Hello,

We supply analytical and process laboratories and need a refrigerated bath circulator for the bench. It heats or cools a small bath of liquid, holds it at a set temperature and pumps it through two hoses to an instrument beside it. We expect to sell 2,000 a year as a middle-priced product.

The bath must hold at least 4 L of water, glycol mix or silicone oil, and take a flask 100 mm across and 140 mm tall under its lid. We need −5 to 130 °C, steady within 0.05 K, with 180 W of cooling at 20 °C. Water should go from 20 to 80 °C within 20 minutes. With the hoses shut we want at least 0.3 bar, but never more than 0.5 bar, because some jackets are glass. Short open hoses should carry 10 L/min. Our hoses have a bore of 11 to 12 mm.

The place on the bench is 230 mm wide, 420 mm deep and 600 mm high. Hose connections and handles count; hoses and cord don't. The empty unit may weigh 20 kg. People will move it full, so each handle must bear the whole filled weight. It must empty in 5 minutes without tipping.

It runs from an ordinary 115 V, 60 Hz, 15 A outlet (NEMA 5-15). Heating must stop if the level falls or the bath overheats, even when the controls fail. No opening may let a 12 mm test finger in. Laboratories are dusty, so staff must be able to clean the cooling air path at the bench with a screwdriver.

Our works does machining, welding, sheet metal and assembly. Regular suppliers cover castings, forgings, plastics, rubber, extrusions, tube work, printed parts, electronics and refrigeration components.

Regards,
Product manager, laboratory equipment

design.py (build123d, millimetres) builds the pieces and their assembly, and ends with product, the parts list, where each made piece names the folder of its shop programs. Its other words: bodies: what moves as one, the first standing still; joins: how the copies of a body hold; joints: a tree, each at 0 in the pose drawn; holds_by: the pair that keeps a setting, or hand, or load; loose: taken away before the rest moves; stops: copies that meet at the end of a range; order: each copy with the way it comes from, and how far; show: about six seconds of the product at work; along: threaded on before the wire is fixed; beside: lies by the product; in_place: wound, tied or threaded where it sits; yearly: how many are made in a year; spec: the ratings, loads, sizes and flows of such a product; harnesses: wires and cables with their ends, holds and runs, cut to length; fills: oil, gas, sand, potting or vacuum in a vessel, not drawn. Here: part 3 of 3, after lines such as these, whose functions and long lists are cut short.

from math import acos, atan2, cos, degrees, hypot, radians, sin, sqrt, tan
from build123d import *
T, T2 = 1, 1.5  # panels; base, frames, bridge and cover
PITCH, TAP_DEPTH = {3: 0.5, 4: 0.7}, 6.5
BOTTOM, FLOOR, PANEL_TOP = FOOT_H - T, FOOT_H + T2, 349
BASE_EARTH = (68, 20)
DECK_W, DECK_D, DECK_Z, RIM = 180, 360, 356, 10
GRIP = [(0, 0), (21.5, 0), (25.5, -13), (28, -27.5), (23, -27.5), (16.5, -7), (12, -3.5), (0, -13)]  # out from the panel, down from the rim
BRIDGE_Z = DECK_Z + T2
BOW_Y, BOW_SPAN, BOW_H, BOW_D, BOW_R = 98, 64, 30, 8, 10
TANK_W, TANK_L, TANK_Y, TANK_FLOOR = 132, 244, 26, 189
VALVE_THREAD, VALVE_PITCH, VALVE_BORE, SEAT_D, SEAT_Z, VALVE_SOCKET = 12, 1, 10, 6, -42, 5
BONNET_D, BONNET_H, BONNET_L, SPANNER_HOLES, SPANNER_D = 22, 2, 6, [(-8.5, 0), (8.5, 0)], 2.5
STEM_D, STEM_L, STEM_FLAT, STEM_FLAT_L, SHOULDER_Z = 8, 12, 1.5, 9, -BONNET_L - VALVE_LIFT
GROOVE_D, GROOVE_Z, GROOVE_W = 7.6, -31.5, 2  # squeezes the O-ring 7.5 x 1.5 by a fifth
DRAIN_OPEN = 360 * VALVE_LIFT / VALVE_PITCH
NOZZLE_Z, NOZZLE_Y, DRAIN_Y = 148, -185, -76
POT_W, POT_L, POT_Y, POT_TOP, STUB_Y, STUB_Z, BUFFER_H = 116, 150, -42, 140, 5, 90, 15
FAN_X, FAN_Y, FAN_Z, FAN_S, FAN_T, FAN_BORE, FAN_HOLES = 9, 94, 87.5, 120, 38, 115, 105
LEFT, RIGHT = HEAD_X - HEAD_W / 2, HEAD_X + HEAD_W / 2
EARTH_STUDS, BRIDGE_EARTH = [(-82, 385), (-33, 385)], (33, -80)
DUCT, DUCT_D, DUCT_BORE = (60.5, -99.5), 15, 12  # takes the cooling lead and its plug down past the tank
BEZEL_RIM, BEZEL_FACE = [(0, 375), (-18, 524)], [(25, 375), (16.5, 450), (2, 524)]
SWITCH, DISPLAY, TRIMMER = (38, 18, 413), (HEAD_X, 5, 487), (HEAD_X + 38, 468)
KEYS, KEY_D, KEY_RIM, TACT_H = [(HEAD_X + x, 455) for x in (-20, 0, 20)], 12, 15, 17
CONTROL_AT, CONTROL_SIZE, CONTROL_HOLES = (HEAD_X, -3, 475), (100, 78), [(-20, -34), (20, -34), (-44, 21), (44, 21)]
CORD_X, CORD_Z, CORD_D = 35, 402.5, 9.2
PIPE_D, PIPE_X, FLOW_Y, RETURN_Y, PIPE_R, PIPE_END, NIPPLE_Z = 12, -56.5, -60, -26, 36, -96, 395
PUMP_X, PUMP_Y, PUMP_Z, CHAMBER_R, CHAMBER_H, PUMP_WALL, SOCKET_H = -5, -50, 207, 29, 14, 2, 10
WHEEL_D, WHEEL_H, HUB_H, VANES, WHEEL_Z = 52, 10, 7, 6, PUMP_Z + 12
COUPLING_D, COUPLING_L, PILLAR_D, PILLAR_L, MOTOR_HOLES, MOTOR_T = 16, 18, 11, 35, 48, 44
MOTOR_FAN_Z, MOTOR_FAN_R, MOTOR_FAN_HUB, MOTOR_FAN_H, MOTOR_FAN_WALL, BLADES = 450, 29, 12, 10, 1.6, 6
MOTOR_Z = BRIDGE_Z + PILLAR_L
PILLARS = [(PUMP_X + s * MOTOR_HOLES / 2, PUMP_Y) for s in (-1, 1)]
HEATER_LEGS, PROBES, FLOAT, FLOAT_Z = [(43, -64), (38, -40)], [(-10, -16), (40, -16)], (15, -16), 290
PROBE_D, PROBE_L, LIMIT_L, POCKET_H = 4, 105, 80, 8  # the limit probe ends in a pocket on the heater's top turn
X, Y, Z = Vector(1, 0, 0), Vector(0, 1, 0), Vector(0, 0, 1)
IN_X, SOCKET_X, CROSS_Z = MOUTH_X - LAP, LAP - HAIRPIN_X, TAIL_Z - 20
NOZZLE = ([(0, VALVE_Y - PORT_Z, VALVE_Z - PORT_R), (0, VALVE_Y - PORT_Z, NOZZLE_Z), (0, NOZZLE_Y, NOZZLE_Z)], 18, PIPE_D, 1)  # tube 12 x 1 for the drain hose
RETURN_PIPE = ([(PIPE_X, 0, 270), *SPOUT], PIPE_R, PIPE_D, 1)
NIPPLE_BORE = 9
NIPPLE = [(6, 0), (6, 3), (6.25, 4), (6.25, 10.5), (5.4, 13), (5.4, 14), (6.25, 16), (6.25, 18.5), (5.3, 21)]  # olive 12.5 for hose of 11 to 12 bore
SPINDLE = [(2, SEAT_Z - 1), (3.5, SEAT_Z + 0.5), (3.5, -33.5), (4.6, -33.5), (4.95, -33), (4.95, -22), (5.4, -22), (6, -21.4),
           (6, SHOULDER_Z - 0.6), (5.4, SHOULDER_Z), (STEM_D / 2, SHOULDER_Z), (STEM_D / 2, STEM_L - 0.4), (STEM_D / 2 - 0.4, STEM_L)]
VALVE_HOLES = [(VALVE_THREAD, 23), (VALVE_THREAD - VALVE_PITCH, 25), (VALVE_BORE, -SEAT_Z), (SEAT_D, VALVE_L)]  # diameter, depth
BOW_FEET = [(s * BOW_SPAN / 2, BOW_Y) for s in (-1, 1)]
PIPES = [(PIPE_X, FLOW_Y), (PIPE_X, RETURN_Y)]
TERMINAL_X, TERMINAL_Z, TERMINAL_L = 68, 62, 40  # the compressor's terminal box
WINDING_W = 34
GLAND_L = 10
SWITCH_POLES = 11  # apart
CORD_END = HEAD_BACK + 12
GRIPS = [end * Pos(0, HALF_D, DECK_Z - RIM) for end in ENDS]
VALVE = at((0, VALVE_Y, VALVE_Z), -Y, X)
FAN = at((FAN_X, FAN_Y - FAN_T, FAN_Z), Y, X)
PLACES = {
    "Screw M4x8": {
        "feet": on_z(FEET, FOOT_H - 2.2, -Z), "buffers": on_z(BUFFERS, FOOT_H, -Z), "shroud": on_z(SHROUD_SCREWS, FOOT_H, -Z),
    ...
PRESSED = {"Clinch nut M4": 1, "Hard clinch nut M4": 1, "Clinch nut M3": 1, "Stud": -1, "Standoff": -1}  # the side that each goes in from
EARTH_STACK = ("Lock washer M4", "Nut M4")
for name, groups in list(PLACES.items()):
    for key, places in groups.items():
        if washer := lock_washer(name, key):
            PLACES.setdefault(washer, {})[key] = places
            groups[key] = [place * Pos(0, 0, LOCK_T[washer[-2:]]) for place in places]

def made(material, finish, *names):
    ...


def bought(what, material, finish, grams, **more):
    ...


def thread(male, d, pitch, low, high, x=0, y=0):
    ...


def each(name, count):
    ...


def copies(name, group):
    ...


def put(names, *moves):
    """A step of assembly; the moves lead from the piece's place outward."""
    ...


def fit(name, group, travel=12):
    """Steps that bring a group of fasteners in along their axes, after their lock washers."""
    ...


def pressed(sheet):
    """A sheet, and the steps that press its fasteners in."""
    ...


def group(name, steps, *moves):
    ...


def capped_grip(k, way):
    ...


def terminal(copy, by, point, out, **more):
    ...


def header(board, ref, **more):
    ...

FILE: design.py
def sensor_lead(name, copy, spot, ref, length, lane, *nets):
    """A sensor's own two wires, up to the control board; nets are (name, pin). The contacts pass bridge and nut, and then snap into their housing."""
    return {"name": name, "after": "@front",
            "ends": {"sensor": terminal(copy, "lead", [*spot, DECK_Z + GLAND_L], Z, row=X), "board": header("Control", ref, fitted_in_place=True)},
            "runs": [{"via": ["sensor", length, [lane, -22, 420], "board"], "cover": "sleeve"}],
            "wires": [[net, f"sensor.{k}", f"board.{pin}", "AWG24 PTFE white", 0.04] for k, (net, pin) in enumerate(nets, 1)]}


STEEL, BRIGHT, PAINT, GREY = "stainless steel 304", "stainless steel", "#dcdcda paint", "#b4bac0"
FAN_UNIT = "mains axial fan 120 x 120 x 38, 115 V 20 W, 185 m3/h"
MOTOR_UNIT = "shaded-pole motor 120 V 70 W (18 W at the shaft) with thermal cut-out, frame 61, stack 40, two shaft ends of 6, leads"
FLOAT_UNIT = "stainless float switch M8x1, float 24 x 24, 0.5 A, to 180 C"
SWITCH_UNIT = "two-pole rocker switch with thermal circuit breaker 15 A, 31 x 25, cut-out 28.5 x 22"
KEY_UNIT = "tactile switch 6 x 6 x 17, 3.5 N"
CORD_UNIT = "grey moulded cord set: mains plug NEMA 5-15P on 1.8 m of SJT 14/3, 15 A, rated 105 C"
BRAZED = [("Hairpin-1", "Return bend-1"), ("Hairpin-2", "Return bend-1"), ("Hairpin-2", "Return bend-2"), ("Hairpin-3", "Return bend-2"),
          ("Compressor-1", "Discharge tube-1"), ("Discharge tube-1", "Hairpin-3"), ("Hairpin-1", "Liquid tube-1"), ("Liquid tube-1", "Drier-1"),
          ("Drier-1", "Capillary-1"), ("Capillary-1", "Reducer-1"), ("Reducer-1", "Evaporator-1"), ("Evaporator-1", "Suction tube-1"),
          ("Suction tube-1", "Compressor-1")]
WELDED = [("Tank-1", "Deck-1"), ("Drain pipe-1", "Tank-1"), ("Valve body-1", "Drain pipe-1"), ("Drain nozzle-1", "Valve body-1"),
          ("Flow pipe-1", "Pipe plate-1"), ("Return pipe-1", "Pipe plate-1"), ("Nipple-1", "Flow pipe-1"), ("Nipple-2", "Return pipe-1"),
          *[(bush, other) for bush in each("Floor bush", 2) for other in ("Tank-1", "Evaporator-1")]]  # TIG

HEATER_TABS = [terminal("Heater-1", "spade 6.3", [*leg, DECK_Z + GLAND_L + 4], Z, row=X) for leg in HEATER_LEGS]
SWITCH_TABS = [terminal("Mains switch-1", "spade 6.3", Vector(SWITCH) + (0, -17, z), -Y, row=X, pitch=SWITCH_POLES) for z in (0, 10)]
EARTHS = [terminal(stud, "ring M4", [RIGHT - T, *spot], way, row=-X) for stud, spot, way in zip(copies("Stud", "Chassis-1"), EARTH_STUDS, (Y, -Y))]
COOLING_PLUG = [*DUCT, 320]  # its slack lets the pair come up through the deck when the head is lifted
HARNESSES = [
    {"name": "Cooling tail", "after": "@chassis",
     "ends": {"board": header("Power", "J3", after="@power unit"), "head": EARTHS[0],
              "bridge": terminal(copies("Stud", "Bridge-1")[0], "ring M4", [*BRIDGE_EARTH, BRIDGE_Z], X, row=Z),
              "plug": {"by": "Micro-Fit 2x2", "at": COOLING_PLUG, "out": Z, "row": X, "mates": "Cooling.socket"}},
     "holds": {"fork": {"at": [*DUCT, 372], "along": -Z}},
     "runs": [["board", 66, [37, -82, 394], [54, -89, 386], "fork"], ["head", 55, [58, -66, 385], "fork"], ["bridge", 55, [54, -78, 366], [55, -62, 378], "head"],
              {"via": ["fork", 45, "plug"], "cover": "sleeve"}],
     "wires": [["COMP", "board.1", "plug.3", "AWG18 silicone black", 2.3], ["N", "board.4", "plug.2", "AWG18 silicone white", 2.3],
               ["PE", "head.1", "plug.1", "AWG18 silicone green-yellow"], ["PE", "head.1", "bridge.1", "AWG14 PTFE green-yellow"]]},
    {"name": "Cooling", "after": copies("Screw M4x8", "bridge")[0],
     "ends": {"socket": {"by": "Micro-Fit 2x2", "at": COOLING_PLUG, "out": -Z, "row": X, "mates": "Cooling tail.plug"},
              "pot": terminal("Compressor-1", "screw", [TERMINAL_X, POT_Y - TERMINAL_L / 2, TERMINAL_Z], -Y, row=Z)},
     "holds": {"tape": {"by": "tape", "on": "Right insulation-1", "at": [58.5, -97.5, 190], "along": -Z}},
     "runs": [{"via": ["socket", 260, [45, -118, 290], [-10, -135, 280], [-35, -135, 255], [-10, -135, 230], [45, -118, 220], "tape", 150, [68, -92, 90], "pot"], "cover": "sleeve"}],
     "wires": [["COMP", "socket.3", "pot.3", "AWG18 silicone black", 2.3], ["N", "socket.2", "pot.2", "AWG18 silicone white", 2.3],
               ["PE", "socket.1", "pot.1", "AWG18 silicone green-yellow"]]},
    {"name": "Fan", "after": copies("Screw M4x8", "bridge")[0],
     "ends": {"base": terminal(copies("Stud", "Base-1")[0], "ring M4", [*BASE_EARTH, FLOOR], -Y, row=Z),
              "pot": terminal("Compressor-1", "screw", [TERMINAL_X, POT_Y + TERMINAL_L / 2, TERMINAL_Z], Y, row=Z),
              "fan": terminal("Fan frame-1", "lead", [FAN_X + 54, FAN_Y - FAN_T, FAN_Z - 38], -Y, row=Z)},
     "runs": [["pot", 85, "fan"], ["pot", 70, [68, -10, 30], "base"]],
     "wires": [["COMP", "pot.3", "fan.2", "AWG22 black", 0.25], ["N", "pot.2", "fan.1", "AWG22 white", 0.25], ["PE", "pot.1", "base.1", "AWG18 green-yellow"]]},
    {"name": "Pump", "after": "@motor",
     "ends": {"board": header("Power", "J2"), "motor": terminal("Pump motor-1", "lead", [PUMP_X + WINDING_W / 2, PUMP_Y - 30, MOTOR_Z + MOTOR_T + 3], X, row=Y)},
     "runs": [{"via": ["motor", 50, [31, -74, 432], "board"], "cover": "sleeve"}],
     "wires": [["N", "motor.1", "board.1", "AWG20 silicone white", 1.1], ["MOTOR", "motor.2", "board.3", "AWG20 silicone black", 1.1]]},
    {"name": "Cord", "after": "@cord",
     "ends": {"cord": terminal("Mains cord-1", "lead", [CORD_X, CORD_END, CORD_Z], Y, row=X), "earth": EARTHS[1], "line": SWITCH_TABS[0]},
     "holds": {"tie": {"tie": "Pillar-2", "at": [PILLARS[1][0] + PILLAR_D / 2 + 4, PUMP_Y, 381], "along": -Z}},
     "runs": [{"via": ["cord", 64, [31, -62, 402], "tie", 100, [25, -39, 369], [26, -27, 383], [32, -36, 397], [34, -38, 409], "line"], "cover": "sleeve"},
              {"via": ["cord", 150, [46, -70, 395], [58, -42, 389], [59, -20, 388], [61, -20, 368], [60, -58, 368], [68, -58, 385], "earth"], "dressed": True}],  # the earth is the last core to come taut
     "wires": [["LINE", "cord.1", "line.1", "AWG14 105 C black", 14.7], ["NEUTRAL", "cord.2", "line.2", "AWG14 105 C white", 14.7], ["PE", "cord.3", "earth.1", "AWG14 105 C green-yellow"]]},
    {"name": "Mains", "after": copies("Screw M3x6", "board")[0],
     "ends": {"board": header("Power", "J1"), "load": SWITCH_TABS[1], "h1": HEATER_TABS[0], "h2": HEATER_TABS[1]},
     "runs": [["board", 45, "h1"], ["board", 60, "h2"], {"via": ["board", 125, [52, -56, 402], [46, -48, 420], [38, -54, 438], [38, -38, 432], "load"], "cover": "sleeve"}],
     "wires": [["L", "load.1", "board.4", "AWG14 silicone black", 14.7], ["N", "load.2", "board.2", "AWG14 silicone white", 14.7],
               ["N", "board.1", "h1.1", "AWG14 silicone white", 11.3], ["HEATER", "board.3", "h2.1", "AWG14 silicone red", 11.3]]},
    {"name": "Link", "after": "@front", "ends": {"power": header("Power", "J4"), "control": header("Control", "J1")},
     "runs": [["power", 100, [10, -36, 500], "control"]],
     "wires": [[net, f"power.{k}", f"control.{k}", "AWG24 grey", 0.05] for k, net in enumerate("SAFE HEAT PUMP COOL +5V GND SYNC".split(), 1)]},
    sensor_lead("Control probe", "Probe-1", PROBES[0], "J2", 85, -17, ("TEMP", 1), ("GND", 2)),
    sensor_lead("Limit probe", "Limit probe-1", PROBES[1], "J3", 90, 50, ("LIMIT", 1), ("GND", 3)),
    sensor_lead("Level", "Float switch-1", FLOAT, "J4", 85, 14, ("SAFE", 1), ("LEVEL", 4)),
]

product = {
    "name": "Refrigerated bath circulator",
    "yearly": 2000,
    "pieces": {
        **made("galvanised steel DX51D", "zinc steel", "Base", "End frame", "Shroud", "Grip strip"),
        **made("steel DC01", PAINT, "Left panel", "Right panel", "Back panel", "Front panel", "Hood"),
        **made(STEEL, BRIGHT, "Deck", "Tank", "Cover", "Cover liner", "Drain pipe", "Drain nozzle", "Evaporator", "Bridge", "Pipe plate", "Flow pipe",
               "Return pipe", "Nipple", "Pump post", "Pump lid", "Pump shaft", "Coupling", "Chassis", "Rail", "Pillar", "Floor bush"),
        **made("aluminium 6063-T6", GREY + " paint", "Grip"),
        **made("aluminium 6063-T6", "aluminium", "Heat sink"),
        **made("aluminium 5052-H32", "aluminium", "Baffle"),
        **made("aluminium 3003-H14", "aluminium", "Fin pack"),
        **made("copper", "copper", "Hairpin", "Return bend", "Discharge tube", "Liquid tube", "Capillary", "Suction tube"),
        **made("brass C360", "brass", "Reducer"),
        **made("ABS", GREY + " plastic", "Left cap", "Right cap", "Key cap"),
        **made("PC-ABS V0", "#e8d428 plastic", "Bezel"),
        **made("PPS-GF40", "black plastic", "Pedestal", "Pump casing", "Impeller"),
        **made("PA6-GF30", "black plastic", "Drain knob", "Motor fan"),
        **made("PEEK", "#b8a888 plastic", "Guide bush"),
        **made("PTFE", "white plastic", "Vapour ring"),
        **made("acrylic", "clear", "Window"),
        **made("FR4", "green", "Control board", "Power board"),
        **made("PET", "#c6c4c4 plastic", "Rating label", "Head label", "Flow label", "Test label"),
        **made("PET", "#e8d428 plastic", "Hot label"),
        **made("foam", "dark grey foam", "Left insulation", "Right insulation", "Front insulation"),  # rigid polyisocyanurate for 150 C
        "Valve body": {"folder": "valve_body", "material": STEEL, "finish": BRIGHT, "threads": [thread(False, VALVE_THREAD, VALVE_PITCH, 0, -VALVE_HOLES[0][1])]},
        "Valve spindle": {"folder": "valve_spindle", "material": "brass C360", "finish": "brass", "threads": [thread(True, VALVE_THREAD, VALVE_PITCH, SHOULDER_Z, SPINDLE[6][1])]},
        "Bonnet": {"folder": "bonnet", "material": "brass C360", "finish": "brass", "threads": [thread(True, VALVE_THREAD, VALVE_PITCH, T - GROOVE_W, -BONNET_L)]},
        "Foot": bought("rubber foot 20 x 6 with steel washer, screw hole M4", "rubber", "black rubber", 3),
        "Buffer": bought("rubber buffer mount 18 x 15 M4, with bonded steel stud and nut", "steel and rubber", "black rubber", 10,
                         threads=[thread(False, 4, 0.7, 0, 7.5), thread(True, 4, 0.7, BUFFER_H, BUFFER_H + 8)]),
        "O-ring": {"bought": "ORING 7.5x1.5", "material": "rubber FKM"},
        "Duct seal": {"bought": "ORING 15x2", "material": "rubber FKM"},
        "Compressor": bought("hermetic compressor R134a 2.5 cm3, 115 V 130 W, with PTC starter and overload protector", "mild steel S235", "black paint", 4600),
        "Drier": bought("copper filter drier 16 x 80, 1/4 inch to capillary", "copper", "copper", 30),
        "Fan frame": bought(FAN_UNIT, "die-cast aluminium", "black paint", 341),
        "Fan rotor": bought(FAN_UNIT, "steel hub with pa6 blades", "dark grey plastic", 209),
        "Sleeve": bought("EPDM foam pipe insulation 12 x 5", "foam", "#26282a foam", 2),
        "Suction sleeve": bought("slit EPDM foam pipe insulation 1/4 inch x 4", "foam", "#26282a foam", 2),
        "Bow handle": bought("polyamide bow handle 8 x 64, 34 high, with M4 inserts", "PA6-GF30", "#dcdcda plastic", 9,
                             threads=[thread(False, 4, 0.7, 0, TAP_DEPTH, x) for x, _ in BOW_FEET]),
        "Closing cap": bought("FKM end cap, bore 11, 18 deep, wall 2.5", "rubber FKM", "grey rubber", 4.5),
        "Tie mount": bought("push-in cable tie mount for a hole of 4.8", "pa66", "black plastic", 0.3),
        **{name: bought("cable tie 3.6 x 100", "pa66", "black plastic", 0.4, flexible=True) for name in ("Drier tie", "Capillary tie")},
        "Pump motor": bought(MOTOR_UNIT, "electrical steel", "blackened steel", 1150),
        "Motor rotor": bought(MOTOR_UNIT, "steel", "steel", 220, threads=[thread(False, 3, 0.5, MOTOR_FAN_Z + HUB_H - MOTOR_Z, MOTOR_FAN_Z - MOTOR_Z)]),
        "Heater": bought("coiled tubular immersion heater 115 V 1300 W, sheath 6.5 x 1700, glands M10x1, with a sensor pocket 4.1 x 8", STEEL, BRIGHT, 300,
                         threads=[thread(True, 10, 1, 0, GLAND_L, *leg) for leg in HEATER_LEGS]),
        **{name: bought(f"Pt1000 temperature probe {PROBE_D} x {length}, gland M8x1", STEEL, BRIGHT, 15, threads=[thread(True, 8, 1, 0, GLAND_L)])
           for name, length in (("Probe", PROBE_L), ("Limit probe", LIMIT_L))},
        "Float switch": bought(FLOAT_UNIT, STEEL, BRIGHT, 20, threads=[thread(True, 8, 1, 0, GLAND_L)]),
        "Float": bought(FLOAT_UNIT, STEEL, BRIGHT, 6),
        "Display": bought("custom single-line temperature LCD 45 x 24, 12 pins", "glass", "#8c9a84 plastic", 7),
        "Key switch": bought(KEY_UNIT, "pa6", "black plastic", 0.3),
        "Key plunger": bought(KEY_UNIT, "pom", "grey plastic", 0.2),
        "Mains switch": bought(SWITCH_UNIT, "pa66", "black plastic", 14),
        "Rocker": bought(SWITCH_UNIT, "pa66", "black plastic", 3),
        "Transformer": bought("potted PCB transformer EI42, 115 V to 9 V, 5 VA, short-circuit proof", "pa6", "#8d8d96 plastic", 190),
        "Triac": bought("triac BTA41-600B, TO-218 with insulated tab", "copper", "black plastic", 4.5),  # loses 10 W through 0.9 K/W; its paste is left out
        "Strain relief": bought("strain relief bushing, hole 15.9 x 14.3, round cord 9.2, panel 1", "pa6", "black plastic", 3),
        "Mains cord": bought(CORD_UNIT, "pvc", "#bdbab4 plastic", 270),
        "Plug": bought(CORD_UNIT, "pvc", "#bdbab4 plastic", 24),
        "Plug pins": bought(CORD_UNIT, "brass", "nickel", 7),
        "Cord tie": bought("twist tie, coated wire 1.2", "steel", "black plastic", 1, flexible=True),
        **{name: {"bought": ("ISO4762 " if name in ("Screw M4x50", "Screw M3x10") else "ISO7045 ") + name.split()[1], "material": STEEL, "finish": BRIGHT}
           for name in PLACES if name.startswith("Screw")},
        **{name: {"bought": what, "material": STEEL, "finish": BRIGHT} for name, what in {
            "Tapping screw": "TAPPING 2.9x9.5", "Set screw": "ISO4026 M4x5", "Washer": "ISO7089 M3", "Nut M4": "ISO4032 M4", "Nut M8": "ISO4035 M8x1",
            "Nut M10": "ISO4035 M10x1", "Lock washer M3": "serrated lock washer DIN 6798 A 3.2", "Lock washer M4": "serrated lock washer DIN 6798 A 4.3",
            "Clinch nut M4": "CLINCH M4"}.items()},
        **{name: {"bought": what, "material": "stainless steel 17-4PH", "finish": BRIGHT} for name, what in {  # hardened, to clinch in stainless sheet
            "Hard clinch nut M4": "CLINCH M4", "Clinch nut M3": "CLINCH M3", "Stud": "STUD M4x8", "Standoff": "STANDOFF M3x8"}.items()},
    },
    "bodies": {
        "cabinet": [],
        "cover": ["Cover-1", "Hot label-1", "Cover liner-1", "Bow handle-1", *copies("Screw M4x8", "bow")],
        "spindle": ["Valve spindle-1", "O-ring-1", "Drain knob-1", *copies("Screw M3x6", "knob")],
        "pump rotor": ["Motor rotor-1", "Coupling-1", "Pump shaft-1", "Impeller-1", "Motor fan-1", *each("Set screw", 2), *each("Washer", 2),
                       *[copy for name in ("Screw M3x6", "Lock washer M3") for wheel in ("impeller", "motor fan") for copy in copies(name, wheel)]],
        "fan rotor": ["Fan rotor-1"], "float": ["Float-1"], "rocker": ["Rocker-1"],
        **{f"key {k}": [f"Key plunger-{k}", f"Key cap-{k}"] for k in (1, 2, 3)},
    },
    "joins": [
        *[[copy, sheet, "press"] for name in PRESSED for sheet in PLACES[name] for copy in copies(name, sheet)],  # self-clinching, with knurls and flush heads left undrawn
        *[[a, b, "solder"] for a, b in BRAZED],  # silver-brazed with a torch
        *[[a, b, "weld"] for a, b in WELDED],
        *[[pin, plate, "crimp"] for pin in each("Hairpin", 3) for plate in ("Fin pack-1", "Shroud-1")],  # the tubes are expanded into their holes
        *[[f"{side} cap-{k}", f"Grip-{k}", "glue"] for side in ("Left", "Right") for k in (1, 2)],
        *[join for (part, k), mount in zip([(part, k) for part in ("Drier", "Capillary") for k in (1, 2)], each("Tie mount", 4))
          for join in ([f"{part} tie-{k}", f"{part}-1", "tie"], [f"{part} tie-{k}", mount, "tie"], [mount, "Base-1", "snap"])],
        ["Guide bush-1", "Pump casing-1", "press"], ["Test label-1", "Chassis-1", "glue"],
        *[[f"Key cap-{k}", f"Key plunger-{k}", "press"] for k in (1, 2, 3)],
        *[[part, "Control board-1", "solder"] for part in ["Display-1", *each("Key switch", 3)]],
        ["Transformer-1", "Power board-1", "solder"], ["Triac-1", "Power board-1", "solder"], ["Transformer-1", "Power board-1", "glue"],
        *[[f"{side} insulation-1", "Tank-1", "glue"] for side in ("Left", "Right", "Front")],
        ["Window-1", "Bezel-1", "glue"], ["Rating label-1", "Back panel-1", "glue"], ["Head label-1", "Chassis-1", "glue"], ["Flow label-1", "Left panel-1", "glue"],
        ["Hot label-1", "Cover-1", "glue"], ["Hot label-2", "Deck-1", "glue"],
        ["Mains switch-1", "Bezel-1", "snap"], ["Strain relief-1", "Chassis-1", "snap"], ["Cord tie-1", "Mains cord-1", "tie"],
        ["Strain relief-1", "Mains cord-1", "crimp"],  # its hole keeps its two halves squeezed on the cord
    ],
    "joints": [
        {"name": "cover", "type": "slide", "on": "cabinet", "moves": "cover", "at": [0, BOW_Y, DECK_Z], "axis": Z, "range": [0, 60], "loose": True},
        {"name": "drain", "type": "screw", "on": "cabinet", "moves": "spindle", "at": VALVE.position, "axis": -Y, "pitch": VALVE_PITCH, "range": [0, DRAIN_OPEN]},
        {"name": "pump", "type": "hinge", "on": "cabinet", "moves": "pump rotor", "at": [PUMP_X, PUMP_Y, MOTOR_Z], "axis": Z},
        {"name": "fan", "type": "hinge", "on": "cabinet", "moves": "fan rotor", "at": FAN.position, "axis": Y},
        {"name": "level", "type": "slide", "on": "cabinet", "moves": "float", "at": [*FLOAT, FLOAT_Z], "axis": Z, "range": [0, 6], "holds_by": "load"},
        {"name": "switch", "type": "hinge", "on": "cabinet", "moves": "rocker", "at": Vector(SWITCH) + Y * 1.1, "axis": X, "range": [0, 16], "holds_by": ["Rocker-1", "Mains switch-1"]},
        *[{"name": f"key {k}", "type": "slide", "on": "cabinet", "moves": f"key {k}", "at": [x, CONTROL_AT[1], z], "axis": -Y, "range": [0, 0.25]} for k, (x, z) in enumerate(KEYS, 1)],
    ],
    "stops": [
        {"joint": "drain", "at": 0, "between": ["Valve spindle-1", "Valve body-1"]},
        {"joint": "drain", "at": DRAIN_OPEN, "between": ["Valve spindle-1", "Bonnet-1"]},
        *[{"joint": "level", "at": z, "between": ["Float-1", "Float switch-1"]} for z in (0, 6)],
    ],
    "order": [
        *pressed("Base-1"), put(each("Foot", 4), Z * -10), *fit("Screw M4x8", "feet"), put(each("Tie mount", 4), Z * 10),
        put(each("Buffer", 4), Z * 10), *fit("Screw M4x8", "buffers"),
        *group("condenser", [*pressed("Shroud-1"), put("Fin pack-1", Y * 50), put(each("Hairpin", 3), X * 140), put(each("Return bend", 2), X * -15),
                             put(["Fan frame-1", "Fan rotor-1"], Y * -30), *fit("Screw M4x45", "fan", 50)], Z * 30), *fit("Screw M4x8", "shroud"),
        put("Compressor-1", Z * 160), *fit("Nut M4", "compressor"),
        *group("liquid line", [put("Drier-1"), put("Liquid tube-1", Y * 10), put("Capillary-1", Y * -10, X * -40)], X * -10, Z * 7, X * -100),
        put("Discharge tube-1", X * -30), put("Suction tube-1", X * 100), {"put": each("Drier tie", 2) + each("Capillary tie", 2), "in_place": "tied"},
        *group("front frame", pressed("End frame-2"), Y * 60), *fit("Screw M4x8", "front frame"),
        *group("bath", [
            *pressed("Deck-1"), put("Tank-1", Z * -20), put("Drain pipe-1", Z * -10), put("Valve body-1", Y * -10), put("Drain nozzle-1", Z * -10),
            put(each("Floor bush", 2), Z * -10), put("Evaporator-1", Z * 190), put("Reducer-1", Z * -10), put("Front insulation-1", Y * 50),
            *group("back frame", pressed("End frame-1"), Z * -9.5, Y * -60), *fit("Nut M4", "back frame")], Z * 200),
        *fit("Screw M4x8", "back frame"), *fit("Nut M4", "front frame"),
        put("Grip strip-1", Y * -30), put("Back panel-1", Y * -40), *capped_grip(1, -Y),
        *[put(copies(name, "back grip"), Y * 30, X * -170) for name in ("Lock washer M3", "Screw M3x10")],
        put("Left insulation-1", X * -100), put("Right insulation-1", X * 100), {"put": ["Suction sleeve-1"], "in_place": "opened"},
        *group("head", [
            *pressed("Bridge-1"), put("Pipe plate-1", Z * -10), *fit("Screw M4x8", "pipes"), put(["Flow pipe-1", "Return pipe-1"], Z * 140), put(each("Nipple", 2), X * -10),
            {"put": ["Sleeve-1"], "along": "Flow pipe-1"}, {"put": ["Sleeve-2"], "along": "Return pipe-1"},
            put(each("Pillar", 2), Z * 10), *fit("Screw M4x12", "pillars", 15), put(each("Pump post", 2), Z * -10), *fit("Screw M4x12", "posts", 15),
            put(["Probe-1", "Limit probe-1"], Z * -15, Y * 60), put(["Float switch-1", "Float-1"], Z * -15, Y * 70), *fit("Nut M8", "sensors"),
            put("Heater-1", Z * -160), *fit("Nut M10", "heater", 25),
            put("Pedestal-1", Z * 60), put("Duct seal-1", Z * -10, Y * -40),
            *group("chassis", pressed("Chassis-1"), Z * 50), put(each("Screw M3x12", 4)[2:], Z * 90, X * -170), *fit("Nut M4", "bridge earth", 170),
            *group("power unit", [put("Power board-1"), put(["Transformer-1", "Triac-1"], X * -10), put("Heat sink-1", X * -30),
                                  *fit("Screw M3x6", "sink"), *fit("Screw M3x6", "triac")], X * -4, Z * 130), *fit("Screw M3x6", "board"),
            *group("rail", pressed("Rail-1"), Z * 50), put(each("Screw M3x12", 2), Z * 170), put("Vapour ring-1", Z * 170),
            *group("motor", [put(["Pump motor-1", "Motor rotor-1"]), put("Coupling-1", Z * -15), put("Pump shaft-1", Z * -15), *fit("Set screw", "coupling", 40)], Z * 320),
            *fit("Screw M4x50", "motor", 100),
            put("Motor fan-1", Z * 10), *fit("Washer", "motor fan"), *fit("Screw M3x6", "motor fan"), put("Baffle-1", X * -110), *fit("Screw M3x8", "baffle", 70),
            *group("casing", [put("Pump casing-1"), put("Guide bush-1", Z * 10)], Z * -30),
            put("Impeller-1", Z * -20), *fit("Washer", "impeller"), *fit("Screw M3x6", "impeller"), put("Pump lid-1", Z * -10), *fit("Screw M4x12", "pump", 15),
        ], Z * 200), *fit("Screw M4x8", "bridge"),
        *[put(copies(name, "base earth"), Z * 20, X * 40) for name in EARTH_STACK],
        put("Left panel-1", Z * -4, X * -30), put("Right panel-1", Z * -4, X * 30), *fit("Screw M4x8", "back"), *fit("Screw M4x8", "panels"),
        *group("front wall", [put("Front panel-1"), *capped_grip(2, Y), *fit("Screw M3x6", "front grip")], Y * 1.5 + Z * -1.5, Y * 10, Z * -2, Y * 40), *fit("Screw M4x8", "front"),
        *group("spindle", [put("Valve spindle-1"), put("O-ring-1", Y * 20)], Y * -50), put("Bonnet-1", Y * -25), put("Drain knob-1", Y * -15), *fit("Screw M3x6", "knob"),
        put(["Rating label-1", "Head label-1", "Test label-1"], Y * -40), put("Flow label-1", X * -3), put("Hot label-2", Z * 10),
        *group("cord", [put(["Mains cord-1", "Plug-1", "Plug pins-1"]), {"put": ["Cord tie-1"], "in_place": "tied"}, put("Strain relief-1", Y * 20)], Y * -30),
        *[put(copies(name, "head earth"), X * -18, Y * 110, Z * 160) for name in EARTH_STACK],
        *group("front", [
            put("Bezel-1"), put("Window-1", Y * 15), put(["Mains switch-1", "Rocker-1"], Y * 35),
            *group("controller", [put("Control board-1"), put("Display-1", Y * 10), *[put([f"Key switch-{k}", f"Key plunger-{k}"], Y * 10) for k in (1, 2, 3)],
                                  put(each("Key cap", 3), Y * 12)], Y * -40),
            *fit("Tapping screw", "board")], Y * 45), *fit("Screw M3x6", "bezel", 32),
        put("Hood-1", Y * -24, Z * 150), *fit("Screw M3x6", "hood"),
        *group("lid", [put("Cover-1"), put("Hot label-1", Z * 10), put("Bow handle-1", Z * 10), put("Cover liner-1", Z * -10), *fit("Screw M4x8", "bow")], Z * 40),
        put("Closing cap-1", Y * 30),
    ],

    "beside": ["Closing cap-1"],
    "show": [{"move": {"cover": 60}, "seconds": 0.8}, {"move": {"level": 6}, "seconds": 0.3}, {"move": {"cover": 0}, "seconds": 0.7},
             {"move": {"switch": 16}, "seconds": 0.3}, {"move": {"key 2": 0.25}, "seconds": 0.2}, {"move": {"key 2": 0}, "seconds": 0.2},
             {"move": {"pump": 2160, "fan": 2160}, "seconds": 2, "steady": True}, {"move": {"switch": 0}, "seconds": 0.3}, {"move": {"drain": DRAIN_OPEN}, "seconds": 1.4}],
    "fills": [{"in": "Tank-1", "of": "water", "litres": 4.5}],  # the sealed circuit also holds 50 g of R134a
    "harnesses": HARNESSES,
    "spec": {
        "size": [None, None, BEZEL_RIM[1][1]], "grams": 18000, "volts": 115, "watts": 1525, "range_c": [-10, 150], "rpm": 3300, "bar": 0.4,
        "wetted": ["Tank-1", "Evaporator-1", "Heater-1", "Pump casing-1", "Pump lid-1", "Impeller-1", "Pump shaft-1", "Guide bush-1", "Flow pipe-1", "Return pipe-1", *each("Nipple", 2),
                   *each("Floor bush", 2), *each("Pump post", 2), "Probe-1", "Limit probe-1", "Float switch-1", "Float-1", "Drain pipe-1", "Valve body-1", "Valve spindle-1", "O-ring-1", "Drain nozzle-1",
                   *[copy for name in PLACES for key in ("pump", "impeller") for copy in copies(name, key)]],
        "meets": ["water", "glycol", "silicone oil"],
        "hot": {"Heater-1": 210},  # the coil's sheath, at full power in stirred oil of 150 C
        "mates": [*[[f"Nipple-{k}", "hose olive 12.5", [PIPE_END - NIPPLE[-1][1], y, NIPPLE_Z], -X] for k, (_, y) in enumerate(PIPES, 1)],
                  ["Drain nozzle-1", "hose spigot 12", NOZZLE[0][-1], -Y], ["Plug pins-1", "NEMA 5-15P"]],
        "flows": [
            {"of": "water", "bar": 0.02, "in": [0, DRAIN_Y, TANK_FLOOR - 1], "out": [0, NOZZLE_Y + 1, NOZZLE_Z], "open": {"drain": DRAIN_OPEN}, "shut": {"drain": 0}},
            {"of": "water", "bar": 0.4, "in": [PUMP_X + 7, PUMP_Y, PUMP_Z - 0.5], "out": [PIPE_END - 20, FLOW_Y, NIPPLE_Z]},
            {"of": "water", "bar": 0.4, "in": [PIPE_END - 20, RETURN_Y, NIPPLE_Z], "out": Vector(RETURN_PIPE[0][0]) + (0, RETURN_Y, 1), "bore": NIPPLE_BORE},
            {"of": "R134a", "bar": 18, "in": [-IN_X - 1, STUB_Y, STUB_Z], "out": [IN_X + 1, STUB_Y, STUB_Z]}],
        "loads": [*[{"on": f"Grip-{k}", "newtons": 250, "way": Z, "at": (place * Pos(0, *GRIP[6])).position} for k, place in enumerate(GRIPS, 1)],
                  {"on": "Grip-1", "newtons": 150, "way": -Y, "at": (GRIPS[0] * Pos(0, *GRIP[5])).position},
                  {"joint": "drain", "newton_metres": 0.5}, {"in": "Hairpin-3", "bar": 18}, {"in": "Evaporator-1", "bar": 10}],
    },
}
